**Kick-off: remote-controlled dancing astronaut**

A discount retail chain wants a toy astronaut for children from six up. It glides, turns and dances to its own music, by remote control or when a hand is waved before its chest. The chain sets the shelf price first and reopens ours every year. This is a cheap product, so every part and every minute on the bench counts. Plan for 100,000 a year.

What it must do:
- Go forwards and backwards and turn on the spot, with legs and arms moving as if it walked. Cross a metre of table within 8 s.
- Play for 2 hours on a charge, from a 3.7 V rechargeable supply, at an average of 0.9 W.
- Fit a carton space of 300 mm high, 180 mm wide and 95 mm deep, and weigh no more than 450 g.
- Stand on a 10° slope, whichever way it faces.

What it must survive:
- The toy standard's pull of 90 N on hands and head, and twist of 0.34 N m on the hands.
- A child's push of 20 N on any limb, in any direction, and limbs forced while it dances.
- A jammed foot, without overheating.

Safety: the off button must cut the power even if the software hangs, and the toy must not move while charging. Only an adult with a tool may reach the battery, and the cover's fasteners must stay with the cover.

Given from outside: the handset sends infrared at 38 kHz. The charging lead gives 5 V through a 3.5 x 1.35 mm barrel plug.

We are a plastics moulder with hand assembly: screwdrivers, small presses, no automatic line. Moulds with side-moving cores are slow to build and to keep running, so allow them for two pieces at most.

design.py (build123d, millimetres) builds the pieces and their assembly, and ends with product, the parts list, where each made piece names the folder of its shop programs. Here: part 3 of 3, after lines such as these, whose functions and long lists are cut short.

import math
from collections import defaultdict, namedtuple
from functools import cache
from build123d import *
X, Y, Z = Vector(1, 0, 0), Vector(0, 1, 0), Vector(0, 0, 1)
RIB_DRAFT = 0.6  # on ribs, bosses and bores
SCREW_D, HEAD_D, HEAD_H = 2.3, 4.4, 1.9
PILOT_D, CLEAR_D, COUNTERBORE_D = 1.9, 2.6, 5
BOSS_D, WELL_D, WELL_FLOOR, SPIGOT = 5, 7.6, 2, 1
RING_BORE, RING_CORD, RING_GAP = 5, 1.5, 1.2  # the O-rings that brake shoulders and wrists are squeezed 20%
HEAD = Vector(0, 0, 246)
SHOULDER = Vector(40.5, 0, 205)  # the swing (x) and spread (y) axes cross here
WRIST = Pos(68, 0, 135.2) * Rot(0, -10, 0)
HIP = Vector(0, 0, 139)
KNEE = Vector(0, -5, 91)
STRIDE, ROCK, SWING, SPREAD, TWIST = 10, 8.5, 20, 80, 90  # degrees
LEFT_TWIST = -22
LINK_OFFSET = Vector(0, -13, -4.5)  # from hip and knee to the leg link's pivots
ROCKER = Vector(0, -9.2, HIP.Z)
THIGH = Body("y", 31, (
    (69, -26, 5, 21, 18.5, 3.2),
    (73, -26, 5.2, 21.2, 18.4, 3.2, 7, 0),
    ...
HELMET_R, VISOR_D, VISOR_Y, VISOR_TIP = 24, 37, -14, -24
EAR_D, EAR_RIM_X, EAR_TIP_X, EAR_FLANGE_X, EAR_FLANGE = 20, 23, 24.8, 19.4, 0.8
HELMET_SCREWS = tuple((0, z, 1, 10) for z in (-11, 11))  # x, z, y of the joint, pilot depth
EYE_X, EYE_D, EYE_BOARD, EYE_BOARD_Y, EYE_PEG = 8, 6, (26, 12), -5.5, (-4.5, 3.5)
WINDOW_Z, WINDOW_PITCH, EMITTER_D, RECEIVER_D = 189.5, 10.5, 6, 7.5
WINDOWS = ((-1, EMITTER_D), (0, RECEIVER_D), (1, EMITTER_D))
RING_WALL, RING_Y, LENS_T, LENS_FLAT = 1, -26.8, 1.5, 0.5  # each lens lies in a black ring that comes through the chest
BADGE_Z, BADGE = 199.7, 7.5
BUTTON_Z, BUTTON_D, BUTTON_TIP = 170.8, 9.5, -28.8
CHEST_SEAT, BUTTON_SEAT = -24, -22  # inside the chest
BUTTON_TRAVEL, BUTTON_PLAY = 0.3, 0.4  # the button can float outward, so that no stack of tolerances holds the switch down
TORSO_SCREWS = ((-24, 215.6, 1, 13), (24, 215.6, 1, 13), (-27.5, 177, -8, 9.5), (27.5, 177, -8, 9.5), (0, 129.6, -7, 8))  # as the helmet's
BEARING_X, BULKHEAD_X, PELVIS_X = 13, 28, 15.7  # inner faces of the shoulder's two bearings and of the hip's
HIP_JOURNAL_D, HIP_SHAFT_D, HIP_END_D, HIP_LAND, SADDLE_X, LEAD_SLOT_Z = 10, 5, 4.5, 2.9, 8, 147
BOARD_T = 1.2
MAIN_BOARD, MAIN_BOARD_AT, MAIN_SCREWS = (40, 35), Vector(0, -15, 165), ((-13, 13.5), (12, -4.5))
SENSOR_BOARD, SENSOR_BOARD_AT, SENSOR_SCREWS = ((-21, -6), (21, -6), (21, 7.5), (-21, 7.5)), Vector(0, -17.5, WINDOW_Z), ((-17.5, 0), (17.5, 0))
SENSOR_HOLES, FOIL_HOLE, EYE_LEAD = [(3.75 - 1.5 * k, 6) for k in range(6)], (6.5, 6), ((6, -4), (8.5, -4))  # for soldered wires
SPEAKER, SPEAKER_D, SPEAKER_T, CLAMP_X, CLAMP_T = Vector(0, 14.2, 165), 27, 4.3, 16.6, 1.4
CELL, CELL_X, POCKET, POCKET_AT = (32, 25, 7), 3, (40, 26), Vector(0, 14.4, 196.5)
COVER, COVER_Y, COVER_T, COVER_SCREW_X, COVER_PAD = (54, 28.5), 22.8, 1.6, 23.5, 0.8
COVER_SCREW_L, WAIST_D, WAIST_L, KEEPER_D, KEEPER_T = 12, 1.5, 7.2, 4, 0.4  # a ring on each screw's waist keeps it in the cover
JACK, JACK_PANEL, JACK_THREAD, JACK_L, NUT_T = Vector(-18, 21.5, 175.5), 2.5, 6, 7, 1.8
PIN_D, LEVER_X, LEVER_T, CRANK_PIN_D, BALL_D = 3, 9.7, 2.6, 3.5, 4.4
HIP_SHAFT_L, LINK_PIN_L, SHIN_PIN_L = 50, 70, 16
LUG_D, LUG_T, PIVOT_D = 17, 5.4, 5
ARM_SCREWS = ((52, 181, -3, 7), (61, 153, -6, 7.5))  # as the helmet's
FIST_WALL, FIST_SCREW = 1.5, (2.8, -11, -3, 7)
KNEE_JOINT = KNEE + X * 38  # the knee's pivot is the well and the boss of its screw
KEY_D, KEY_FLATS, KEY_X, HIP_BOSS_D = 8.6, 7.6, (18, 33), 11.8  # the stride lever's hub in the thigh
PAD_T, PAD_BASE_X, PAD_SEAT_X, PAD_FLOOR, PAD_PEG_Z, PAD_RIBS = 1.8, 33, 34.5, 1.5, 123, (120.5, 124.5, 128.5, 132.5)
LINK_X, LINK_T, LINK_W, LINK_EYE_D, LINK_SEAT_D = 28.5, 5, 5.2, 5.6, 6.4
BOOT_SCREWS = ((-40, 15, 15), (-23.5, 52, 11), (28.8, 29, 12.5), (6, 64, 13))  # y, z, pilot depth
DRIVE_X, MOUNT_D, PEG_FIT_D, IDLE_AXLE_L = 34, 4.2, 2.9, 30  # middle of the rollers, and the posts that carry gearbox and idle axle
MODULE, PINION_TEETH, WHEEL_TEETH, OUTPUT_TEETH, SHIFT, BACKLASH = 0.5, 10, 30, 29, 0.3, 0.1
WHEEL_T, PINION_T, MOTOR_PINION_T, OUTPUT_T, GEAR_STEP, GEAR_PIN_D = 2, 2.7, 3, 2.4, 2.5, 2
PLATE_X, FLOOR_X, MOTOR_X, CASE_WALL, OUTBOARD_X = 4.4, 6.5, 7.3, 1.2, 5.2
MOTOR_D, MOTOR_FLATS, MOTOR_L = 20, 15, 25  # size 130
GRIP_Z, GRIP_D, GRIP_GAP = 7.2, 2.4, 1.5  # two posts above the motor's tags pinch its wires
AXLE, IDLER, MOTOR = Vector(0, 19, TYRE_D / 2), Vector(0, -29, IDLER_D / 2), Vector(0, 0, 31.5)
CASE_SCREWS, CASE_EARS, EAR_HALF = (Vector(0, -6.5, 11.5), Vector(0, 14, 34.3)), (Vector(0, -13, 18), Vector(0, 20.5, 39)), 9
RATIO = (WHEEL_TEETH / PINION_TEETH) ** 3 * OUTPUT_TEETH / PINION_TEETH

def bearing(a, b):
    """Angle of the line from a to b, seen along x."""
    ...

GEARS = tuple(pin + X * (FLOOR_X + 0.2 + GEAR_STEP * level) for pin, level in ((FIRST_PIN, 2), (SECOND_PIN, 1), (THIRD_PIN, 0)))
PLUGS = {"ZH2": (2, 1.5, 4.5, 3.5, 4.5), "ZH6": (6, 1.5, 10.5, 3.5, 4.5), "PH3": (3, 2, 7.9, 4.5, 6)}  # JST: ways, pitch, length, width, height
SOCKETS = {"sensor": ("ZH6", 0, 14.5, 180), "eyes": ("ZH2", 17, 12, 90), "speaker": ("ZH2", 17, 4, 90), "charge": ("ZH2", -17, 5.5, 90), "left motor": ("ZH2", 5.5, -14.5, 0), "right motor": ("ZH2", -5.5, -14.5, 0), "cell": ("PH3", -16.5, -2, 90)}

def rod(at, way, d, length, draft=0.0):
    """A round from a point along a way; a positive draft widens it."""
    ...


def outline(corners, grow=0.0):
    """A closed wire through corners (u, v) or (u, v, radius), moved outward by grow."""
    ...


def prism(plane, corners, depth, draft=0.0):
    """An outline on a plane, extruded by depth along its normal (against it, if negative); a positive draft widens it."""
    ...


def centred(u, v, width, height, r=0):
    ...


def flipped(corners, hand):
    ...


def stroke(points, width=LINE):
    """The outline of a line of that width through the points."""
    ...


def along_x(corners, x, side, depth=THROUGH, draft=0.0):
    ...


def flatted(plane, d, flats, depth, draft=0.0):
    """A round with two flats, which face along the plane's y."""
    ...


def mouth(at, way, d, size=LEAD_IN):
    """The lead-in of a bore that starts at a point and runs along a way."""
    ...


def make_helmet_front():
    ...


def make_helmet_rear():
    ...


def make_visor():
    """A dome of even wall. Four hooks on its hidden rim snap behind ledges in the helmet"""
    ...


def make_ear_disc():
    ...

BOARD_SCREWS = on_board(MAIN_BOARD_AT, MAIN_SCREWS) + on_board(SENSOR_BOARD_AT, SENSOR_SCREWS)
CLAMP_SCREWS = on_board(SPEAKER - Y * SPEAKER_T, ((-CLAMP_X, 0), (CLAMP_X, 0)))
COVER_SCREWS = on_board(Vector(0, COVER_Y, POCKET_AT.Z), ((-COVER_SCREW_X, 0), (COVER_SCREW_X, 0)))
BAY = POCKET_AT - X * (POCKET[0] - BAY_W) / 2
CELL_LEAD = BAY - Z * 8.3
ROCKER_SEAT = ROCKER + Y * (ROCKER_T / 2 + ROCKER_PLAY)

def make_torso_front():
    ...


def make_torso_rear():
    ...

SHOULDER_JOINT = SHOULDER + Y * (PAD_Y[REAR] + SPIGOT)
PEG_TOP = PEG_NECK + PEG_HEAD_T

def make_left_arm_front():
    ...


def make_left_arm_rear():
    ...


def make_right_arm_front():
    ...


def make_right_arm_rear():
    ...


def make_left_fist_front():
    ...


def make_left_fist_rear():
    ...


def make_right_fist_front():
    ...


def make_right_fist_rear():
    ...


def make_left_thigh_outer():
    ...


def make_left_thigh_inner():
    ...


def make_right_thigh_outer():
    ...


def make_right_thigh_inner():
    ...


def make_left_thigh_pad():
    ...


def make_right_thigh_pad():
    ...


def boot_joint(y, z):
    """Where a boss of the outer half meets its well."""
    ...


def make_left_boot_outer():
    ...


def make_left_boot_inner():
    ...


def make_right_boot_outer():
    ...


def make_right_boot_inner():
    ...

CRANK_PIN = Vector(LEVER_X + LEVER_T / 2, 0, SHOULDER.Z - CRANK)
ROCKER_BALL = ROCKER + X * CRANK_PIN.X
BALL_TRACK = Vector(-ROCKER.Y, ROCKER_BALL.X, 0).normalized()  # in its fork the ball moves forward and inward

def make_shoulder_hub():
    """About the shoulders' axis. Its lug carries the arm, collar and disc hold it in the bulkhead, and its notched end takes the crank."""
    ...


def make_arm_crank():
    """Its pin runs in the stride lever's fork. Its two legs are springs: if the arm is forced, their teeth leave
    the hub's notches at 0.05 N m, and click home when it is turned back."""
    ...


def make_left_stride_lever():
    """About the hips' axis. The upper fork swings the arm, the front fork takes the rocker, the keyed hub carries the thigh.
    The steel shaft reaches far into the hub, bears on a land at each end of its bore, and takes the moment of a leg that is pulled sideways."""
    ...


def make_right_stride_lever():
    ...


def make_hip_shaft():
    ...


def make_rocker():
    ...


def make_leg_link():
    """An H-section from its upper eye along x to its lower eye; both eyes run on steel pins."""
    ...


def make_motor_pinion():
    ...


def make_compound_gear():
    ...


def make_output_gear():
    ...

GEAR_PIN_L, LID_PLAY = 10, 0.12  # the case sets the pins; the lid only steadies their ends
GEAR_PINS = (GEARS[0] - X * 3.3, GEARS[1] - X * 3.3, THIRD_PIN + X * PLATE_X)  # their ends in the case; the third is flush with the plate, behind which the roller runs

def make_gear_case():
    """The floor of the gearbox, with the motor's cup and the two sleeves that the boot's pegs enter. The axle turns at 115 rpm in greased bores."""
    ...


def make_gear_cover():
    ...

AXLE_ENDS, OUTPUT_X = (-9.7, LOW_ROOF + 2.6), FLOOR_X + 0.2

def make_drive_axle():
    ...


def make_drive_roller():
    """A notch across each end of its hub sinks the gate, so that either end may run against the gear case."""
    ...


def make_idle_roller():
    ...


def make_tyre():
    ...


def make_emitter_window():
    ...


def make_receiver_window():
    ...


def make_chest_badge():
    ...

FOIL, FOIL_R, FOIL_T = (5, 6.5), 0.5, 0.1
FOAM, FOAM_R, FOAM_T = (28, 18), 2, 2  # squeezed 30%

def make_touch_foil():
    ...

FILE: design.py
def make_baffle():
    """Its three rings come through the chest, so that no light passes from an emitter to the receiver inside the toy.
    Behind them a tube for each emitter and a box for the receiver reach back to the sensor board"""
    depth, reach = SENSOR_BOARD_AT.Y - CHEST_SEAT - 1, SENSOR_SCREWS[1][0]
    with BuildPart() as baffle:
        with BuildSketch():
            Rectangle(2 * reach - 1, 10.4)
            with Locations((0, -(BADGE_Z - WINDOW_Z) / 2 - 1.8)):
                Rectangle(11, BADGE_Z - WINDOW_Z + 3.6)
            with Locations(*SENSOR_SCREWS):
                Circle(BOSS_D / 2 + 0.2, mode=Mode.SUBTRACT)
        extrude(amount=1.2)
        add([rod(Vector(hand * WINDOW_PITCH, 0, 1.2), Z, 7, depth - 1.2, -1) for hand in (1, -1)] + [prism(Plane.XY.offset(1.2), centred(0, 0, 11, 9.6, 1.5), depth - 1.2, -1)])
        add([along_x(((-4.2, 0.6), (-4.2, 4), (-6, 4), (-13, 1.3), (-13, 0.6)), hand * 3, hand, 1.2) for hand in (1, -1)])  # gussets behind the badge
        add([rod(X * hand * WINDOW_PITCH, Z, 4.7, depth, 1) for hand in (1, -1)] + [prism(Plane.XY.offset(1.2), centred(0, 0, 8.6, 7.2, 0.5), depth, 1)], mode=Mode.SUBTRACT)
        add([prism(Plane.XY.offset(0.2), centred(0, 0, 5, 5.8, 0.5), 1, 1), rod(-Y * (BADGE_Z - WINDOW_Z), Z, 3, 1.2)], mode=Mode.SUBTRACT)
        tip = RING_Y - CHEST_SEAT - 1
        for k, d in WINDOWS:
            at, bore = X * k * WINDOW_PITCH, d - 2 * RING_WALL
            add([rod(at, -Z, d + 2, 1), rod(at - Z, -Z, d, -tip - 1, -RIB_DRAFT)])
            add([rod(at + Z * tip, Z, bore, LENS_T + 0.1), mouth(at + Z * tip, Z, bore, 0.3), rod(at + Z * (tip + LENS_T), Z, bore - 2 * LENS_FLAT - 0.1, 4, 2)], mode=Mode.SUBTRACT)
    return baffle.part


SWITCH_H = 5  # a 6 x 6 tact switch


def make_power_button():
    r, top, stem = BUTTON_D / 2, BUTTON_SEAT - BUTTON_TIP, BUTTON_SEAT - MAIN_BOARD_AT.Y + SWITCH_H
    with BuildPart() as button:
        with BuildSketch(Plane.XZ):
            add(Face(outline(((0, top), (r - 0.08, top - 0.2, 1), (r, 0), (r + 1, 0), (r + 1, -1), (r - 1.2, -1), (r - 1.3, top - 1.6), (1.3, top - 1.5), (1.15, stem), (0, stem)))))
        revolve(axis=Axis.Z)
    return button.part


def make_speaker_clamp():
    """A leaf across the speaker's magnet; its pip bends it 0.4"""
    with BuildPart() as clamp:
        with BuildSketch():
            RectangleRounded(2 * CLAMP_X + 6, 8, 2.5)
            with GridLocations(2 * CLAMP_X, 0, 2, 1):
                Circle(CLEAR_D / 2, mode=Mode.SUBTRACT)
        extrude(amount=CLAMP_T)
        add(rod(Vector(), -Z, 4, 0.4, -45))
    return clamp.part


def make_cell_cover():
    """Closes the pocket in the back"""
    with BuildPart() as cover:
        with BuildSketch():
            RectangleRounded(*COVER, 2.5)
        extrude(amount=COVER_T)
        for at in (X * hand * COVER_SCREW_X for hand in (1, -1)):
            add(rod(at + Z * COVER_T, Z, 6.4, COVER_PAD, -20))
            add([rod(at, Z, CLEAR_D, COVER_T), rod(at + Z * (COVER_T + COVER_PAD), -Z, HEAD_D, 1.3, -45)], mode=Mode.SUBTRACT)
        with BuildSketch(Plane.XY.offset(COVER_T)):
            with GridLocations(0, 4, 1, 5):
                SlotOverall(30, 1.2)
        extrude(amount=0.4)
        with BuildSketch():  # lips that enter the pocket
            with GridLocations(0, POCKET[1] - 1.2, 1, 2):
                Rectangle(POCKET[0] - 6, 1)
        extrude(amount=-1.1)
    return cover.part


def make_cell_pad():
    with BuildPart() as pad:
        with BuildSketch():
            RectangleRounded(*FOAM, FOAM_R)
        extrude(amount=FOAM_T)
    return pad.part


# ---------------------------------------------------------------- bare circuit boards


def main_board_corners():
    """Its foot is narrowed to enter the pelvis."""
    w, h = MAIN_BOARD[0] / 2, MAIN_BOARD[1] / 2
    return ((-w, h), (-w, 11.2 - h), (6.2 - w, 8.5 - h), (7.5 - w, -h), (w - 7.5, -h), (w - 6.2, 8.5 - h), (w, 11.2 - h), (w, h))


def bare_board(corners, holes):
    with BuildPart() as board:
        with BuildSketch():
            add(Face(outline(corners)))
            for x, y, d in holes:
                with Locations((x, y)):
                    Circle(d / 2, mode=Mode.SUBTRACT)
        extrude(amount=BOARD_T)
    return board.part


EYE_BOARD_HOLES = ((0, 0, CLEAR_D), (*EYE_PEG, 2))


def make_main_board():
    return bare_board(main_board_corners(), [(*at, CLEAR_D) for at in MAIN_SCREWS])


def make_sensor_board():
    return bare_board(SENSOR_BOARD, [(*at, CLEAR_D) for at in SENSOR_SCREWS])


def make_eye_board():
    return bare_board(centred(0, 0, *EYE_BOARD), EYE_BOARD_HOLES)

# ---------------------------------------------------------------- bought parts


def make_screw(length, head_d=HEAD_D):
    """A pan-head tapping screw with a cross recess, from the face under its head."""
    with BuildPart() as screw:
        with BuildSketch(Plane.XZ):
            collar = [(head_d / 2, 0), (head_d / 2, 0.6), (HEAD_D / 2, 0.6)] if head_d > HEAD_D else [(HEAD_D / 2, 0)]
            Polygon((0, -length), (0.25, -length), (SCREW_D / 2, 1.8 - length), (SCREW_D / 2, 0), *collar, (HEAD_D / 2, 1.1), (1.45, HEAD_H), (0, HEAD_H), align=None)
        revolve(axis=Axis.Z)
        with BuildSketch(Plane.XY.offset(HEAD_H)):
            Rectangle(2.3, 0.55)
            Rectangle(0.55, 2.3)
        extrude(amount=-1, mode=Mode.SUBTRACT)
    return screw.part


def make_captive_screw(length):
    """A countersunk tapping screw with a waist under its head; from the head's top."""
    with BuildPart() as screw:
        with BuildSketch(Plane.XZ):
            Polygon((0, -length), (0.25, -length), (SCREW_D / 2, 1.8 - length), (SCREW_D / 2, -WAIST_L), (WAIST_D / 2, -WAIST_L), (WAIST_D / 2, (WAIST_D - HEAD_D) / 2), (HEAD_D / 2, 0), (0, 0), align=None)
        revolve(axis=Axis.Z)
        with BuildSketch():
            Rectangle(2.2, 0.55)
            Rectangle(0.55, 2.2)
        extrude(amount=-0.8, mode=Mode.SUBTRACT)
    return screw.part


def make_keeper_ring():
    """A retaining ring to DIN 6799, open toward x."""
    with BuildPart() as ring:
        with BuildSketch():
            Circle(KEEPER_D / 2)
            Circle(WAIST_D / 2, mode=Mode.SUBTRACT)
            Rectangle(KEEPER_D, 1.28, align=(Align.MIN, Align.CENTER), mode=Mode.SUBTRACT)
        extrude(amount=KEEPER_T)
    return ring.part


def make_friction_ring():
    with BuildPart() as ring:
        Torus((RING_BORE + RING_CORD) / 2, RING_CORD / 2)
    return ring.part


def make_pin(d, length):
    with BuildPart() as pin:
        Cylinder(d / 2, length, align=(Align.CENTER, Align.CENTER, Align.MIN))
        chamfer(pin.edges().filter_by(GeomType.CIRCLE), d / 10)
    return pin.part


TAG = Vector(7.5, 0, -MOTOR_L - 3)


def make_motor_can():
    """Size 130, from its front face; the shaft points along z."""
    with BuildPart() as can:
        add(flatted(Plane.XY, MOTOR_D, MOTOR_FLATS, -MOTOR_L))
        add([rod(Vector(), Z, 6, 1.6), rod(-Z * MOTOR_L, -Z, 10, 2)])
        with BuildSketch(Plane.XY.offset(-MOTOR_L)):
            with GridLocations(2 * TAG.X, 0, 2, 1):
                Rectangle(0.4, 2)
        extrude(amount=TAG.Z + MOTOR_L)
        add(rod(Z * 2, -Z, 2.06, 24), mode=Mode.SUBTRACT)
    return can.part


def make_motor_shaft():
    with BuildPart() as shaft:
        add(rod(Z * 9.5, -Z, 2, 31.4))
    return shaft.part


def make_motor_capacitor():
    """A ceramic disc whose legs are soldered to the motor's tags."""
    with BuildPart() as capacitor:
        add(rod(Vector(0, -7.5, TAG.Z - 0.2), Z, 4, 1.4))
        add([prism(Plane.XY.offset(TAG.Z + 0.2), flipped(stroke(((1, -7), (TAG.X, -5), (TAG.X, -1)), 0.4), hand), 0.4) for hand in (1, -1)])
    return capacitor.part


def make_speaker():
    with BuildPart() as speaker:
        with BuildSketch(Plane.XZ):
            Polygon((0, 1.2), (SPEAKER_D / 2 - 1.5, 0.4), (SPEAKER_D / 2 - 1.5, 0), (SPEAKER_D / 2, 0), (SPEAKER_D / 2, 2), (6.5, 2.6), (6.5, SPEAKER_T), (0, SPEAKER_T), align=None)
        revolve(axis=Axis.Z)
    return speaker.part


def make_cell():
    with BuildPart() as cell:
        Box(*CELL, align=(Align.CENTER, Align.CENTER, Align.MIN))
        fillet(cell.edges().filter_by(Axis.X), 1.5)
    return cell.part


def make_charge_socket():
    """For a 3.5 x 1.35 barrel plug; from the panel's face inward along -z."""
    with BuildPart() as socket:
        add([rod(Vector(), Z, 8, 1.2), rod(Vector(), -Z, JACK_THREAD, JACK_L), rod(-Z * JACK_L, -Z, 5.2, 2)])
        add(rod(Z * 1.2, -Z, 3.7, 9), mode=Mode.SUBTRACT)
        add(rod(Z * 0.2, -Z, 1.3, 8.5))
        with BuildSketch(Plane.XY.offset(-JACK_L - 2)):
            with GridLocations(3, 0, 2, 1):
                Rectangle(0.4, 1.6)
        extrude(amount=-2.5)
    return socket.part


def make_socket_nut():
    """A ring nut with two slots for a tubular key."""
    with BuildPart() as nut:
        with BuildSketch():
            Circle(4.25)
            Circle(JACK_THREAD / 2, mode=Mode.SUBTRACT)
        extrude(amount=NUT_T)
        with BuildSketch(Plane.XY.offset(NUT_T)):
            Rectangle(10, 1)
        extrude(amount=-0.6, mode=Mode.SUBTRACT)
    return nut.part


def make_switch_body():
    with BuildPart() as body:
        Box(6, 6, 3.5, align=(Align.CENTER, Align.CENTER, Align.MIN))
        add(rod(Z * (2 - BUTTON_TRAVEL), Z, 3.5, 3), mode=Mode.SUBTRACT)
    return body.part


def make_switch_plunger():
    with BuildPart() as plunger:
        add(rod(Z * 2, Z, 3.4, SWITCH_H - 2))
    return plunger.part


def plug_outline(kind, play=0.0):
    """A plug's section, with the rib that keys it."""
    _, _, length, width, _ = PLUGS[kind]
    u, v = length / 2 - 0.5 + play, width / 2 - 0.7 + play
    return ((-u, -v), (u, -v), (u, v), (0.4 + play, v), (0.4 + play, v + 0.3), (-0.4 - play, v + 0.3), (-0.4 - play, v), (-u, v))


def make_header(kind):
    _, _, length, width, height = PLUGS[kind]
    with BuildPart() as header:
        Box(length, width, height, align=(Align.CENTER, Align.CENTER, Align.MIN))
        add(prism(Plane.XY.offset(1), plug_outline(kind), height), mode=Mode.SUBTRACT)
    return header.part


def make_plug(kind):
    _, _, length, width, height = PLUGS[kind]
    with BuildPart() as plug:
        add(prism(Plane.XY.offset(1), plug_outline(kind, 0.02), height - 0.8))
        add(prism(Plane.XY.offset(height + 0.2), centred(0, 0, length - 0.1, width), 1))
    return plug.part


# ---------------------------------------------------------------- places

HANDS = {"left": 1, "right": -1}


def sided(v, hand):
    return Vector(hand * v.X, v.Y, v.Z)


def facing(at, way, angle=0):
    """The place of a piece whose z points along a way."""
    return Location(Plane(at, x_dir=Y if abs(way.X) > 0.5 else X, z_dir=way)) * Rot(0, 0, angle)


def driven(at, way):
    """The place of a screw whose head bears at a point and which travels along a way."""
    return facing(at, -way)


def meshed(driver, angle, at, teeth):
    """How far the wheel at a place is turned to mesh with the pinion that drives it."""
    line = bearing(driver, at)
    return line + 180 - (180 - PINION_TEETH * (line - angle)) / teeth


def wrist_frame(hand):
    return WRIST if hand > 0 else Pos(sided(WRIST.position, hand)) * Rot(0, -WRIST.orientation.Y, 0)


def fist_frame(hand):
    return wrist_frame(hand) * Rot(0, 0, LEFT_TWIST if hand > 0 else 0)


def wrist_axis(hand):
    return Plane(wrist_frame(hand)).z_dir


def socket_frame(name):
    """Pin 1 lies toward its -x, and takes the red wire."""
    _, x, z, angle = SOCKETS[name]
    return facing(MAIN_BOARD_AT + Vector(x, BOARD_T, z), Y, -angle)


CELL_SOCKET = Location(Plane(BAY + Vector(0, PLUGS["PH3"][2] / 2, -2.5), x_dir=Y, z_dir=Z))


if __name__ == "__main__":
    hands = HANDS.values()
    feet = [Pos(hand * DRIVE_X, 0, 0) for hand in hands]
    turns = [0]
    for driver, at, teeth in zip((MOTOR, *GEARS), (*GEARS, AXLE), (WHEEL_TEETH,) * 3 + (OUTPUT_TEETH,)):
        turns.append(meshed(driver, turns[-1], at, teeth))
    motor_at = facing(MOTOR + X * MOTOR_X, X)
    in_well = lambda x, z, y, _: Vector(x, y + WELL_FLOOR, z)
    short_screw, screw, long_screw = make_screw(6), make_screw(8), make_screw(10)
    ear_disc, emitter_window, shoulder_hub, leg_link = make_ear_disc(), make_emitter_window(), make_shoulder_hub(), make_leg_link()
    gear_case, gear_cover, motor_can, motor_shaft, capacitor = make_gear_case(), make_gear_cover(), make_motor_can(), make_motor_shaft(), make_motor_capacitor()
    pinion, compound_gear, output_gear, gear_pin = make_motor_pinion(), make_compound_gear(), make_output_gear(), make_pin(GEAR_PIN_D, GEAR_PIN_L)
    drive_axle, drive_roller, tyre, idle_roller, idle_axle = make_drive_axle(), make_drive_roller(), make_tyre(), make_idle_roller(), make_pin(GEAR_PIN_D, IDLE_AXLE_L)
    lead_header, lead_plug = make_header("ZH2"), make_plug("ZH2")
    arm_crank, friction_ring, cell_plug, cover_screw = make_arm_crank(), make_friction_ring(), make_plug("PH3"), make_captive_screw(COVER_SCREW_L)
    shoulders = [Pos(0, 0, SHOULDER.Z) * Rot(0, 0, 90 - 90 * hand) for hand in hands]
    leads = [name for name, (kind, *_) in SOCKETS.items() if kind == "ZH2"]
    switch_at = facing(Vector(0, MAIN_BOARD_AT.Y, BUTTON_Z), -Y)
    lens_seat, shin_pin, keeper_ring = RING_Y + LENS_T + 0.1, make_pin(PIN_D, SHIN_PIN_L), make_keeper_ring()

    assembly = Compound(children=[
        Pos() * make_torso_front(),  # Torso front-1
        Pos() * make_torso_rear(),  # Torso rear-1
        Pos(HEAD) * make_helmet_front(),  # Helmet front-1
        Pos(HEAD) * make_helmet_rear(),  # Helmet rear-1
        Pos(HEAD) * make_visor(),  # Visor-1
        *[facing(HEAD + X * hand * EAR_FLANGE_X, X * hand) * ear_disc for hand in hands],  # Ear disc
        facing(HEAD + Y * (EYE_BOARD_Y + BOARD_T), -Y) * make_eye_board(),  # Eye board-1
        driven(HEAD + Y * (EYE_BOARD_Y + BOARD_T), -Y) * short_screw,  # Eye board screw-1
        *[driven(HEAD + in_well(*at), -Y) * screw for at in HELMET_SCREWS],  # Helmet screw
        *[facing(Vector(hand * WINDOW_PITCH, lens_seat, WINDOW_Z), -Y) * emitter_window for hand in hands],  # Emitter window
        facing(Vector(0, lens_seat, WINDOW_Z), -Y) * make_receiver_window(),  # Receiver window-1
        facing(Vector(0, CHEST_SEAT, BADGE_Z), -Y) * make_chest_badge(),  # Chest badge-1
        facing(Vector(0, CHEST_SEAT, BADGE_Z), Y) * make_touch_foil(),  # Touch foil-1
        facing(Vector(0, CHEST_SEAT + 1, WINDOW_Z), Y) * make_baffle(),  # Baffle-1
        facing(SENSOR_BOARD_AT + Y * BOARD_T, -Y) * make_sensor_board(),  # Sensor board-1
        facing(Vector(0, BUTTON_SEAT, BUTTON_Z), -Y) * make_power_button(),  # Power button-1
        facing(MAIN_BOARD_AT + Y * BOARD_T, -Y) * make_main_board(),  # Main board-1
        switch_at * make_switch_body(),  # Switch body-1
        switch_at * make_switch_plunger(),  # Switch plunger-1
        *[socket_frame(name) * lead_header for name in leads],  # Lead header
        *[socket_frame(name) * lead_plug for name in leads],  # Lead plug
        socket_frame("sensor") * make_header("ZH6"),  # Sensor header-1
        socket_frame("sensor") * make_plug("ZH6"),  # Sensor plug-1
        socket_frame("cell") * make_header("PH3"),  # Cell header-1
        *[at * cell_plug for at in (socket_frame("cell"), CELL_SOCKET)],  # Cell plug
        CELL_SOCKET * make_header("PH3"),  # Cell socket-1
        *[driven(at + Y * BOARD_T, -Y) * short_screw for at in BOARD_SCREWS],  # Board screw
        facing(SPEAKER, -Y) * make_speaker(),  # Speaker-1
        facing(SPEAKER - Y * SPEAKER_T, -Y) * make_speaker_clamp(),  # Speaker clamp-1
        *[driven(at - Y * CLAMP_T, Y) * short_screw for at in CLAMP_SCREWS],  # Clamp screw
        facing(JACK, Y) * make_charge_socket(),  # Charge socket-1
        facing(JACK - Y * JACK_PANEL, -Y) * make_socket_nut(),  # Socket nut-1
        facing(POCKET_AT + X * CELL_X, Y) * make_cell(),  # Cell-1
        facing(Vector(CELL_X, COVER_Y, POCKET_AT.Z), -Y) * make_cell_pad(),  # Cell pad-1
        facing(Vector(0, COVER_Y, POCKET_AT.Z), Y) * make_cell_cover(),  # Cell cover-1
        *[driven(at + Y * (COVER_T + COVER_PAD), -Y) * cover_screw for at in COVER_SCREWS],  # Cover screw
        *[facing(at, -Y, -90) * keeper_ring for at in COVER_SCREWS],  # Keeper ring
        *[driven(in_well(*at), -Y) * screw for at in TORSO_SCREWS],  # Torso screw
        Pos(HIP) * make_left_stride_lever(),  # Left stride lever-1
        Pos(HIP) * make_right_stride_lever(),  # Right stride lever-1
        facing(HIP, X) * make_hip_shaft(),  # Hip shaft-1
        facing(HIP + LINK_OFFSET - X * LINK_PIN_L / 2, X) * make_pin(PIN_D, LINK_PIN_L),  # Link pin-1
        Pos(ROCKER) * make_rocker(),  # Rocker-1
        driven(ROCKER_SEAT, -Y) * make_screw(6, 6.5),  # Rocker screw-1
        *[at * shoulder_hub for at in shoulders],  # Shoulder hub
        *[at * arm_crank for at in shoulders],  # Arm crank
        *[facing(sided(SHOULDER, hand) + Y * (LUG_T + RING_GAP) / 2, Y) * friction_ring for hand in hands],  # Shoulder ring
        *[fist_frame(hand) * Pos(0, 0, PEG_TOP + RING_GAP / 2) * friction_ring for hand in hands],  # Wrist ring
        Pos() * make_left_arm_front(),  # Left arm front-1
        Pos() * make_left_arm_rear(),  # Left arm rear-1
        Pos() * make_right_arm_front(),  # Right arm front-1
        Pos() * make_right_arm_rear(),  # Right arm rear-1
        *[driven(sided(SHOULDER_JOINT + Y * WELL_FLOOR, hand), -Y) * long_screw for hand in hands],  # Shoulder screw
        *[driven(sided(in_well(*at), hand), -Y) * screw for hand in hands for at in ARM_SCREWS],  # Arm screw
        fist_frame(1) * make_left_fist_front(),  # Left fist front-1
        fist_frame(1) * make_left_fist_rear(),  # Left fist rear-1
        fist_frame(-1) * make_right_fist_front(),  # Right fist front-1
        fist_frame(-1) * make_right_fist_rear(),  # Right fist rear-1
        *[fist_frame(hand) * driven(sided(in_well(*FIST_SCREW), hand), -Y) * screw for hand in hands],  # Fist screw
        Pos() * make_left_thigh_outer(),  # Left thigh outer-1
        Pos() * make_left_thigh_inner(),  # Left thigh inner-1
        Pos() * make_left_thigh_pad(),  # Left thigh pad-1
        Pos() * make_right_thigh_outer(),  # Right thigh outer-1
        Pos() * make_right_thigh_inner(),  # Right thigh inner-1
        Pos() * make_right_thigh_pad(),  # Right thigh pad-1
        *[driven(HIP + X * hand * (PAD_SEAT_X + PAD_FLOOR), -X * hand) * screw for hand in hands],  # Hip screw
        *[driven(sided(KNEE_JOINT - X * WELL_FLOOR, hand), X * hand) * screw for hand in hands],  # Knee screw
        *[facing(HIP + LINK_OFFSET + X * hand * (LINK_X + LINK_T / 2), X, bearing(HIP, KNEE)) * leg_link for hand in hands],  # Leg link
        *[facing(KNEE + LINK_OFFSET + X * hand * (LINK_X + (LINK_T - SHIN_PIN_L) / 2), X * hand) * shin_pin for hand in hands],  # Shin pin
        Pos() * make_left_boot_outer(),  # Left boot outer-1
        Pos() * make_left_boot_inner(),  # Left boot inner-1
        Pos() * make_right_boot_outer(),  # Right boot outer-1
        Pos() * make_right_boot_inner(),  # Right boot inner-1
        *[driven(sided(boot_joint(y, z) - X * WELL_FLOOR, hand), X * hand) * screw for hand in hands for y, z, _ in BOOT_SCREWS],  # Boot screw
        *[foot * gear_case for foot in feet],  # Gear case
        *[foot * gear_cover for foot in feet],  # Gear cover
        *[foot * driven(at + X * PLATE_X, X) * short_screw for foot in feet for at in CASE_SCREWS],  # Gearbox screw
        *[foot * motor_at * motor_can for foot in feet],  # Motor can
        *[foot * motor_at * motor_shaft for foot in feet],  # Motor shaft
        *[foot * motor_at * capacitor for foot in feet],  # Motor capacitor
        *[foot * facing(MOTOR + X * (GEARS[0].X + PINION_T - 0.5), X) * pinion for foot in feet],  # Motor pinion
        *[foot * facing(end, X) * gear_pin for foot in feet for end in GEAR_PINS],  # Gear pin
        *[foot * facing(at, X, turn) * compound_gear for foot in feet for at, turn in zip(GEARS, turns[1:])],  # Compound gear
        *[foot * facing(AXLE + X * OUTPUT_X, X, turns[-1]) * output_gear for foot in feet],  # Output gear
        *[foot * facing(AXLE, X) * drive_axle for foot in feet],  # Drive axle
        *[foot * facing(AXLE, X) * drive_roller for foot in feet],  # Drive roller
        *[foot * facing(AXLE, X) * tyre for foot in feet],  # Tyre
        *[foot * facing(IDLER - X * IDLE_AXLE_L / 2, X) * idle_axle for foot in feet],  # Idle axle
        *[foot * facing(IDLER, X) * idle_roller for foot in feet],  # Idle roller
    ])

    def made(material, finish, *names):
        return {name: {"folder": name.lower().replace(" ", "_"), "material": material, "finish": finish} for name in names}

    def both(*names):
        return [f"{side} {name}" for side in ("Left", "Right") for name in names]

    def bought(part, *names, **more):
        return {name: {"bought": part, **more} for name in names}

    def copies(name, count, k=0):
        """The k-th set of count copies."""
        return [f"{name}-{k * count + i + 1}" for i in range(count)]

    def put(what, way=None, travel=30, **more):
        return {"put": [what] if isinstance(what, str) else what, **({"from": way, "travel": travel} if way else {}), **more}

    def group(name, *steps):
        return {"group": name, "steps": list(steps)}

    def hinge(name, on, moves, at, axis, **more):
        return {"name": name, "type": "hinge", "on": on, "moves": moves, "at": at, "axis": axis, **more}

    def thread(male, d, pitch, z0, z1):
        return [{"male": male, "d": d, "pitch": pitch, "from": [0, 0, z0], "to": [0, 0, z1]}]

    def lead(name, way, ends, d=0.8):
        """The wires of a lead, from their tags along a common way to their plug."""
        kind = SOCKETS[name][0]
        for k, colour in enumerate(COLOURS[len(ends)]):
            place = k - (len(ends) - 1) / 2
            frame = socket_frame(name) * Pos(place * PLUGS[kind][1], 0, PLUGS[kind][4] + 1.2)
            stops = [ends[k], *((body, Vector(at) + Vector(aside) * place) for body, at, aside in way)]
            yield {"d": d, "finish": f"{colour} plastic", "through": [list(stop) for stop in stops] + [["torso", frame.position, -Y]]}

    WHITE, GREY, NATURAL = "#f1eeee plastic", "#8b8f94 plastic", "#e9e6da plastic"
    COLOURS = {2: ("red", "black"), 3: ("red", "white", "black")}
    pieces = {
        **made("ABS", WHITE, "Torso front", "Torso rear", "Helmet front", "Helmet rear", "Cell cover", "Speaker clamp"),
        **made("ABS", WHITE, *both("arm front", "arm rear", "thigh outer", "thigh inner", "boot outer", "boot inner")),
        **made("ABS", GREY, "Ear disc", "Chest badge", "Power button", *both("fist front", "fist rear", "thigh pad")),
        **made("ABS", "black plastic", "Baffle", "Gear case", "Gear cover", "Drive roller"),
        **made("PC", "#0b0c0e plastic", "Visor", "Emitter window", "Receiver window"),
        **made("acetal (POM)", GREY, "Shoulder hub"),
        **made("acetal (POM)", NATURAL, *both("stride lever"), "Arm crank", "Rocker", "Leg link", "Motor pinion", "Compound gear", "Output gear", "Idle roller"),
        **made("TPE", "dark grey rubber", "Tyre"),
        **made("cold-heading steel C10C", "steel", "Drive axle", "Hip shaft"),
        **made("copper", "copper", "Touch foil"),
        **made("foam", "black foam", "Cell pad"),
        **made("FR4", "green", "Main board", "Sensor board", "Eye board"),
        **bought("TAPPING 2.3x6", "Eye board screw", "Board screw", "Clamp screw", "Gearbox screw"),
        **bought("TAPPING 2.3x8", "Helmet screw", "Torso screw", "Arm screw", "Fist screw", "Hip screw", "Knee screw", "Boot screw"),
        **bought("TAPPING 2.3x10", "Shoulder screw"),
        **bought("captive countersunk tapping screw 2.3 x 12, waisted", "Cover screw", material="steel", finish="zinc steel", grams=0.3, threads=thread(True, SCREW_D, -1, -WAIST_L, -COVER_SCREW_L)),
        **bought("ORING 5x1.5", "Shoulder ring", "Wrist ring"),
        **bought("DIN6799 1.5", "Keeper ring"),
        **bought("washer-head tapping screw 2.3 x 6", "Rocker screw", material="steel", finish="zinc steel", grams=0.4, threads=thread(True, SCREW_D, -1, 0, -6)),
        **bought("ISO2338 2x10", "Gear pin"),
        **bought("ISO2338 2x30", "Idle axle"),
        **bought("ISO2338 3x16", "Shin pin"),
        **bought("hardened dowel pin 3 x 70", "Link pin", material="steel", finish="steel", grams=3.9),
        **bought("DC motor size 130, 3.7 V 0.7 W, 9000 rpm, knurled shaft", "Motor can", material="steel", finish="zinc steel", grams=16.2),
        **bought("DC motor size 130, 3.7 V 0.7 W, 9000 rpm, knurled shaft", "Motor shaft", material="steel", finish="steel", grams=0.8),
        **bought("ceramic disc capacitor 100 nF 50 V", "Motor capacitor", material="ceramic", finish="#c8862e paint", grams=0.1),
        **bought("lithium polymer cell 702530, 3.7 V 500 mAh, with protection circuit and 10 k thermistor, three wires", "Cell", material="aluminium", finish="aluminium", grams=10),
        **bought("speaker 27 mm, 8 ohm 0.5 W", "Speaker", material="steel", finish="zinc steel", grams=5),
        **bought("DC panel socket 3.5 x 1.35, 5 V 1 A", "Charge socket", material="brass", finish="black plastic", grams=1.2, threads=thread(True, JACK_THREAD, 0.5, 0, -JACK_L)),
        **bought("slotted ring nut M6x0.5", "Socket nut", material="brass", finish="nickel", grams=0.4, threads=thread(False, JACK_THREAD, 0.5, 0, NUT_T)),
        **bought("tact switch 6 x 6 x 5, 12 V 50 mA", "Switch body", "Switch plunger", material="PA6", finish="black plastic", grams=0.1),
        **{name: {"bought": f"JST {kind[:2]} {kind[2]}-way {name.split()[1]}", "material": "PA6", "finish": NATURAL, "grams": 0.15} for use, kind in (("Lead", "ZH2"), ("Sensor", "ZH6"), ("Cell", "PH3")) for name in (f"{use} header", f"{use} plug")},
        **bought("JST PH 3-way in-line socket", "Cell socket", material="PA6", finish=NATURAL, grams=0.2),
    }
    pieces["Speaker clamp"]["flexible"] = True
    headers, plugs = ([*copies(f"Lead {part}", len(leads)), f"Sensor {part}-1", f"Cell {part}-1"] for part in ("header", "plug"))
    bodies = {"torso": ["Torso front-1"], "rocker": ["Rocker-1"], "button": ["Power button-1", "Switch plunger-1"]}
    lenses = [*copies("Emitter window", 2), "Receiver window-1"]
    joins = [
        ["Link pin-1", "Torso front-1", "press"], ["Touch foil-1", "Chest badge-1", "glue"], ["Cell pad-1", "Cell cover-1", "glue"],
        ["Visor-1", "Helmet front-1", "snap"], *([lens, "Baffle-1", "glue"] for lens in lenses),
        *([part, "Main board-1", "solder"] for part in ["Switch body-1", *headers]),
        # Plugs hold by their friction ribs and come out by hand
        *([plug, header, "press"] for plug, header in zip([*plugs, "Cell plug-2"], [*headers, "Cell socket-1"])),
    ]
    joints = [
        hinge("rocker", "torso", "rocker", ROCKER, Y, range=[-ROCK, ROCK]),
        # The switch's plunger goes with the button, which only rests on it
        {"name": "power button", "type": "slide", "on": "torso", "moves": "button", "at": [0, BUTTON_SEAT, BUTTON_Z], "axis": Y, "range": [0, BUTTON_TRAVEL]},
    ]
    stops, loops, couples, drives, cables, limbs = [], [], [], [], [], []

    for k, (side, hand) in enumerate(HANDS.items()):
        Side, n, foot, out = side.title(), k + 1, X * hand * DRIVE_X, X * hand
        gears, gear_bodies = copies("Compound gear", 3, k), [f"{side} {stage} gear" for stage in ("first", "second", "third")]
        bodies |= {
            f"{side} shoulder": [f"Shoulder hub-{n}", f"Arm crank-{n}"],
            f"{side} arm": [f"{Side} arm front-1", f"{Side} arm rear-1", f"Shoulder ring-{n}", f"Shoulder screw-{n}", *copies("Arm screw", 2, k)],
            f"{side} fist": [f"{Side} fist front-1", f"{Side} fist rear-1", f"Wrist ring-{n}", f"Fist screw-{n}"],
            f"{side} thigh": [f"{Side} thigh outer-1", f"{Side} thigh inner-1", f"{Side} thigh pad-1", f"{Side} stride lever-1", f"Hip screw-{n}", f"Knee screw-{n}"],
            f"{side} link": [f"Leg link-{n}"],
            f"{side} boot": [f"{Side} boot outer-1", f"{Side} boot inner-1", *copies("Boot screw", 4, k), f"Gear case-{n}", f"Gear cover-{n}", *copies("Gearbox screw", 2, k), *copies("Gear pin", 3, k), f"Motor can-{n}", f"Motor capacitor-{n}", f"Idle axle-{n}", f"Shin pin-{n}"],
            f"{side} rotor": [f"Motor shaft-{n}", f"Motor pinion-{n}"],
            **{body: [gear] for body, gear in zip(gear_bodies, gears)},
            f"{side} wheel": [f"Drive axle-{n}", f"Output gear-{n}", f"Drive roller-{n}", f"Tyre-{n}"],
            f"{side} idler": [f"Idle roller-{n}"],
        }
        joins += [
            [f"Motor pinion-{n}", f"Motor shaft-{n}", "press"], [f"Motor capacitor-{n}", f"Motor can-{n}", "solder"],
            [f"Motor can-{n}", f"Gear case-{n}", "press"], *([pin, f"Gear case-{n}", "press"] for pin in copies("Gear pin", 3, k)), [f"Shin pin-{n}", f"{Side} boot outer-1", "press"],
            [f"Output gear-{n}", f"Drive axle-{n}", "press"], [f"Drive roller-{n}", f"Drive axle-{n}", "press"], [f"Tyre-{n}", f"Drive roller-{n}", "press"],
            [f"Arm crank-{n}", f"Shoulder hub-{n}", "press"],  # a sprung detent that slips when the arm is forced
        ]
        twist = LEFT_TWIST if hand > 0 else 0
        joints += [
            # The boots drive the hips through the floor, and the drag of their gears holds them
            hinge(f"{side} hip", "torso", f"{side} thigh", HIP + out * KEY_X[0], X, range=[-STRIDE, STRIDE], holds_by="load"),
            hinge(f"{side} knee", f"{side} thigh", f"{side} boot", KNEE + out * THIGH.seam, X, range=[-STRIDE, STRIDE]),
            hinge(f"{side} link", "torso", f"{side} link", HIP + LINK_OFFSET + out * (LINK_X + LINK_T / 2), X, range=[-STRIDE, STRIDE]),
            hinge(f"{side} shoulder swing", "torso", f"{side} shoulder", Vector(hand * BULKHEAD_X, 0, SHOULDER.Z), X, range=[-SWING, SWING]),
            hinge(f"{side} shoulder spread", f"{side} shoulder", f"{side} arm", sided(SHOULDER, hand), -Y * hand, range=[0, SPREAD], holds_by=[f"Shoulder ring-{n}", f"Shoulder hub-{n}"]),
            hinge(f"{side} wrist", f"{side} arm", f"{side} fist", wrist_frame(hand).position + wrist_axis(hand) * 2, wrist_axis(hand), range=[-TWIST - twist, TWIST - twist], holds_by=[f"Wrist ring-{n}", f"{Side} arm front-1"]),
            hinge(f"{side} wheel", f"{side} boot", f"{side} wheel", foot + AXLE + X * FLOOR_X, X),
            hinge(f"{side} idler", f"{side} boot", f"{side} idler", foot + IDLER, X),
            hinge(f"{side} rotor", f"{side} boot", f"{side} rotor", foot + MOTOR + X * MOTOR_X, X),
            *(hinge(body, f"{side} boot", body, foot + at + X * PINION_T, X) for body, at in zip(gear_bodies, GEARS)),
        ]
        stops += [{"joint": f"{side} hip", "at": end, "between": [f"{Side} thigh inner-1", "Link pin-1"]} for end in (-STRIDE, STRIDE)]
        stops += [{"joint": f"{side} shoulder spread", "at": end, "between": [f"{Side} arm front-1", f"Shoulder hub-{n}"]} for end in (0, SPREAD)]
        stops += [{"joint": f"{side} wrist", "at": end * TWIST - twist, "between": [f"{Side} fist {half}-1", f"{Side} arm {half}-1"]} for end, half in ((-hand, "front"), (hand, "rear"))]
        loops += [
            {"between": [f"{side} link", f"{side} boot"], "at": KNEE + LINK_OFFSET + out * (LINK_X + LINK_T / 2), "axis": X},
            {"between": [f"{side} thigh", f"{side} shoulder"], "at": sided(CRANK_PIN, hand), "axis": X, "type": "slot", "along": Z},
            {"between": [f"{side} thigh", "rocker"], "at": sided(ROCKER_BALL, hand), "axis": X, "type": "slot", "along": sided(BALL_TRACK, hand)},
        ]
        train = list(zip([f"{side} wheel", *gear_bodies[::-1], f"{side} rotor"], [f"Output gear-{n}", *gears[::-1], f"Motor pinion-{n}"]))
        for (slow, wheel), (fast, its_pinion), teeth in zip(train, train[1:], (OUTPUT_TEETH, *(WHEEL_TEETH,) * 3)):
            couples.append({"follows": fast, "drive": slow, "ratio": -teeth / PINION_TEETH, "between": [its_pinion, wheel]})
        # 0.5 mN m running and, behind its fuse and bridge, 1.5 mN m stalled at the motor, 65% through the gears; 9000 rpm
        drives.append({"joint": f"{side} wheel", "by": [f"Motor can-{n}", f"Motor shaft-{n}"], "rated": 0.025, "peak": 0.075, "speed": round(9000 * 6 / RATIO)})
        limbs += [
            group(f"{side} motor", put([f"Motor can-{n}", f"Motor shaft-{n}"]), put(f"Motor pinion-{n}", X, 8)),
            group(f"{side} roller", put(f"Drive roller-{n}"), put(f"Tyre-{n}", -X, 12), put(f"Drive axle-{n}", X, 16)),
            group(
                f"{side} drive", put(f"Gear case-{n}"), put(f"@{side} motor", X, 45), put(f"Motor capacitor-{n}", -X, 8), put(f"@{side} roller", -X, 40), put(f"Output gear-{n}", X, 15),
                put(copies("Gear pin", 3, k), X, 15), *(put(gear, X, 15) for gear in gears[::-1]), put(f"Gear cover-{n}", X, 20), put(copies("Gearbox screw", 2, k), -X, 35),
            ),
            group(
                f"{side} boot", put(f"{Side} boot outer-1"), put(f"@{side} drive", -out, 45), put(f"Idle axle-{n}", -out, 35), put(f"Idle roller-{n}", -out, 35), put(f"Shin pin-{n}", -out, 20), put(f"Leg link-{n}", -out, 20),
                put(f"{Side} boot inner-1", -out, 40), put(copies("Boot screw", 4, k), -out, 35),
            ),
            group(f"{side} leg", put(f"@{side} boot"), put(f"{Side} thigh outer-1", out, 30), put(f"{Side} thigh inner-1", -out, 30), put(f"Knee screw-{n}", -out, 35)),
            group(f"{side} fist", put(f"{Side} fist front-1"), put(f"{Side} fist rear-1", Plane(fist_frame(hand)).y_dir, 15), put(f"Fist screw-{n}", Plane(fist_frame(hand)).y_dir, 20), put(f"Wrist ring-{n}", wrist_axis(hand), 5)),
            group(
                f"{side} arm", put(f"{Side} arm front-1"), put(f"Shoulder hub-{n}", Y, 20), put(f"Shoulder ring-{n}", Y, 10), put(f"@{side} fist", Y, 30), put(f"{Side} arm rear-1", Y, 30),
                put([f"Shoulder screw-{n}", *copies("Arm screw", 2, k)], Y, 25),
            ),
        ]
        tag_x = hand * DRIVE_X + MOTOR_X + TAG.Z + 0.4
        shin_x = 17 if hand > 0 else 49
        way = [
            *((f"{side} boot", (tag_x, 0, MOTOR.Z + rise), Y * apart) for rise, apart in ((2, 3.6), (GRIP_Z - 1.5, 0.8), (GRIP_Z + 1.5, 0.8))),
            (f"{side} boot", (hand * shin_x, -3, 50), Y), (f"{side} boot", (hand * 33, -7, 72), X), (f"{side} boot", (hand * 35, -10, 88), X),
            (f"{side} thigh", (hand * 34, -7, 103), X), (f"{side} thigh", (hand * 29, 2, 122), X), (f"{side} thigh", (hand * 28, 7.8, 134), X), (f"{side} thigh", (hand * 27, 7, 143), X),
            (f"{side} thigh", (hand * 24.5, 1, LEAD_SLOT_Z), (0, 0.6, 0.7)), (f"{side} thigh", (hand * 20.5, -3, LEAD_SLOT_Z), Y * 0.85), ("torso", (hand * 17, -3.3, LEAD_SLOT_Z), Y * 0.85),
            ("torso", (hand * 15, -3.6, LEAD_SLOT_Z + 0.2), Y * 0.85), ("torso", (hand * 13.6, -6.6, 149.5), Z), ("torso", (hand * 10, -7, 152), Z), ("torso", (hand * 7, -5, 152), (0.7, 0, 0.7)),
        ]
        cables += lead(f"{side} motor", way, [(f"{side} boot", Vector(tag_x, MOTOR.Y + s * (TAG.X - 0.2), MOTOR.Z), -Y * s) for s in (-1, 1)])

    # Rails: 3.7 V from the cell, through its protection circuit, a 1.1 A resettable fuse and the power transistor, 1.5 A at most, to the bridge, the amplifier
    # and the regulator; 3.3 V, 50 mA, to controller and memory; 5 V, 0.3 A, from the charge socket through a diode to the charger, which reads the cell's thermistor.
    # Left and right motor: the DRV8847's two bridges, 1 A each from 2.7 V, for 0.45 A stalled, each by a 28 AWG pair through boot, knee, thigh and hip,
    # and each through a resettable fuse of its own that holds 0.2 A and trips by 0.42 A.
    # Emitters, receiver and touch foil: fed by controller pins, by the six-way lead. Eyes: a controller pin, by a pair through the neck. Speaker: the amplifier, by a pair.
    # The belt button toggles a latch that opens the power transistor, whatever the controller does. The charging lead holds that latch off, and the eyes glow until the cell is full.
    # The three leads to the torso's rear half lie in loops behind its guard walls, so that it can lie open beside the front while they are plugged.
    in_torso = lambda aside, *points: [("torso", at, aside) for at in points]
    eye_pads, ways = HEAD + Vector(0, EYE_BOARD_Y + BOARD_T, 0), [k * PLUGS["PH3"][1] for k in (-1, 0, 1)]
    cables += lead("eyes", in_torso(X, (7, 1, 232), (2, 0, 218), (2, -4, 210), (6, -11, 203), (10, -13.5, 198), (13.5, -12.5, 192.5), (18.5, -10, 186), (18.5, -5, 181)), [("torso", eye_pads + Vector(x, 0, z), Y) for x, z in EYE_LEAD])
    cables += lead("speaker", in_torso(Z, (5, 9, 157), (14, 9.3, 157.5)) + in_torso(X, (20, 4, 161), (21.5, 4, 172), (20, 7, 185), (18, 3, 191), (17, -1, 185), (17, -0.5, 175), (17, -3.5, 170)), [("torso", SPEAKER + Vector(x, -2.3, -9.5), -Y) for x in (1.5, -1.5)])

    cables += lead("charge", in_torso(X, (-17, 5, 178), (-16.2, 3, 184), (-16.2, -2, 187), (-16.2, -6, 183), (-16.5, -2, 176), (-17, -3.5, 171.5)), [("torso", JACK + Vector(x, -JACK_L - 4.5, 0), -Y) for x in (-1.5, 1.5)])
    cell_way = in_torso(X * 1.1, CELL_LEAD + Y * 1.2 + Z, CELL_LEAD - Y * 4, (-19.3, 3, 191), (-20, -5, 193), (-21, -9, 187), (-21, -4, 182), (-20.8, 2, 177), (-21, 2, 168), (-18.5, -2, 163))
    cables += lead("cell", cell_way, [("torso", (CELL_SOCKET * Pos(at, 0, 0)).position, -Z) for at in ways], d=1)
    for at, colour in zip(ways, COLOURS[3]):
        plug = (CELL_SOCKET * Pos(at, 0, PLUGS["PH3"][4] + 1.2)).position
        cables.append({"d": 1, "finish": f"{colour} plastic", "through": [["torso", [CELL_X - CELL[0] / 2, plug.Y, POCKET_AT.Z + 10.5], -X], ["torso", plug, -Z]]})
    for x, z in SENSOR_HOLES:
        plug = (socket_frame("sensor") * Pos(-x, 0, PLUGS["ZH6"][4] + 1.2)).position
        cables.append({"d": 0.8, "finish": "grey plastic", "through": [["torso", SENSOR_BOARD_AT + Vector(x, BOARD_T, z), Y], ["torso", [x, -8, 192]], ["torso", [x, -3, 185]], ["torso", plug, -Y]]})
    cables.append({"d": 0.6, "finish": "yellow plastic", "through": [["torso", [0, CHEST_SEAT + FOIL_T, BADGE_Z], Y], ["torso", [0, -20, BADGE_Z]], ["torso", [3, -14.5, 199]], ["torso", [6.5, -13.5, 196]], ["torso", SENSOR_BOARD_AT + Vector(FOIL_HOLE[0], BOARD_T, FOIL_HOLE[1]), -Y]]})

    # Leads are threaded as their limbs and the back are built
    # The whole linkage and every plug go into the open front half; the back lies beside it, on its three leads, and then only closes over them.
    order = [
        *limbs,
        group(
            "head", put("Helmet front-1"), put("Eye board-1", Y, 15), put("Eye board screw-1", Y, 15), put(copies("Ear disc", 2), Y, 20), put("Visor-1", -Y, 15),
            put("Helmet rear-1", Y, 30), put(copies("Helmet screw", 2), Y, 45),
        ),
        group("main board", put("Main board-1"), put(["Switch body-1", "Switch plunger-1"], -Y, 8), put(headers, Y, 8)),
        group("hips", put("Left stride lever-1"), put("Hip shaft-1", -X, 20), put("Right stride lever-1", -X, 20)),
        group(
            "back", put("Torso rear-1"), put("Speaker-1", -Y, 30), put("Speaker clamp-1", -Y, 30), put(copies("Clamp screw", 2), -Y, 30),
            put("Charge socket-1", Y, 15), put("Socket nut-1", -Y, 30), put("Cell socket-1", Y, 15),
        ),
        group("badge", put("Chest badge-1"), put("Touch foil-1", Y, 5)),
        group("optics", put("Baffle-1"), put(lenses, -Y, 5)),
        group("cover", put("Cell cover-1"), put("Cell pad-1", -Y, 5), put(copies("Cover screw", 2), Y, 15), put(copies("Keeper ring", 2), Z, 5)),
        put("Torso front-1"), put("Power button-1", Y, 35), put("@badge", Y, 35), put("@optics", Y, 35),
        put("Sensor board-1", Y, 30), put("@main board", Y, 30), put(copies("Board screw", 4), Y, 30), put("Link pin-1", X, 55), put("Rocker-1", Y, 20), put("Rocker screw-1", Y, 20), put("@hips", Y, 20),
        put("@left leg", X, 40), put("@right leg", -X, 40), put("Left thigh pad-1", X, 15), put("Right thigh pad-1", -X, 15), put("Hip screw-1", X, 25), put("Hip screw-2", -X, 25),
        put("@left arm", Y, 40), put("@right arm", Y, 40), put("Arm crank-1", path=[-X * 3.5, Y * 30]), put("Arm crank-2", path=[X * 3.5, Y * 30]), put("@head", Y, 35), put(plugs, Y, 30),
        put("@back", Y, 45), put(copies("Torso screw", 5), Y, 40), put("Cell plug-2", path=[Z * 5.5, Y * 15]), put("Cell-1", Y, 15), put("@cover", Y, 12),
    ]

    product = {
        "name": "Astronaut toy humanoid",
        "yearly": 100000,
        "pieces": pieces,
        "bodies": bodies,
        "joins": joins,
        "joints": joints,
        "stops": stops,
        "loops": loops,
        "couples": couples,
        "drives": drives,
        "rolls": {"along": -Y, "wheels": [[f"{side} {joint}", f"{part}-{k + 1}"] for k, side in enumerate(HANDS) for joint, part in (("wheel", "Tyre"), ("idler", "Idle roller"))]},
        "cables": cables,
        "order": order,
        "show": [
            {"move": {"power button": BUTTON_TRAVEL}, "seconds": 0.3},
            {"move": {"power button": 0}, "light": True, "seconds": 0.3},
            {"move": {"left hip": -STRIDE, "roll": 30}, "seconds": 0.6},
            {"move": {"left hip": STRIDE, "roll": 80}, "seconds": 0.8},
            {"move": {"left hip": -STRIDE, "roll": 130, "left shoulder spread": SPREAD, "left wrist": 60}, "seconds": 1},
            {"move": {"left hip": STRIDE, "roll": 180, "right shoulder spread": SPREAD, "right wrist": -60}, "seconds": 1},
            {"move": {"left hip": 0, "roll": 0, "left shoulder spread": 0, "right shoulder spread": 0, "left wrist": 0, "right wrist": 0}, "seconds": 2},
        ],
        # Loads: the toy standard's pull of 90 N and twist of 0.34 N m, and a child's 20 N on a limb.
        "spec": {
            "size": [160, 85, 270], "grams": 390, "volts": 3.7, "watts": 0.9, "run_hours": 2,
            "loads": [
                {"on": "Left fist front-1", "newtons": 90, "way": (WRIST.position - SHOULDER).normalized(), "at": WRIST.position},
                {"on": "Helmet front-1", "newtons": 90, "way": Z, "at": HEAD + Z * HELMET_R},
                {"joint": "left wrist", "newton_metres": 0.34}, {"joint": "left shoulder spread", "newtons": 20}, {"joint": "left hip", "newtons": 20},
            ],
        },
    }
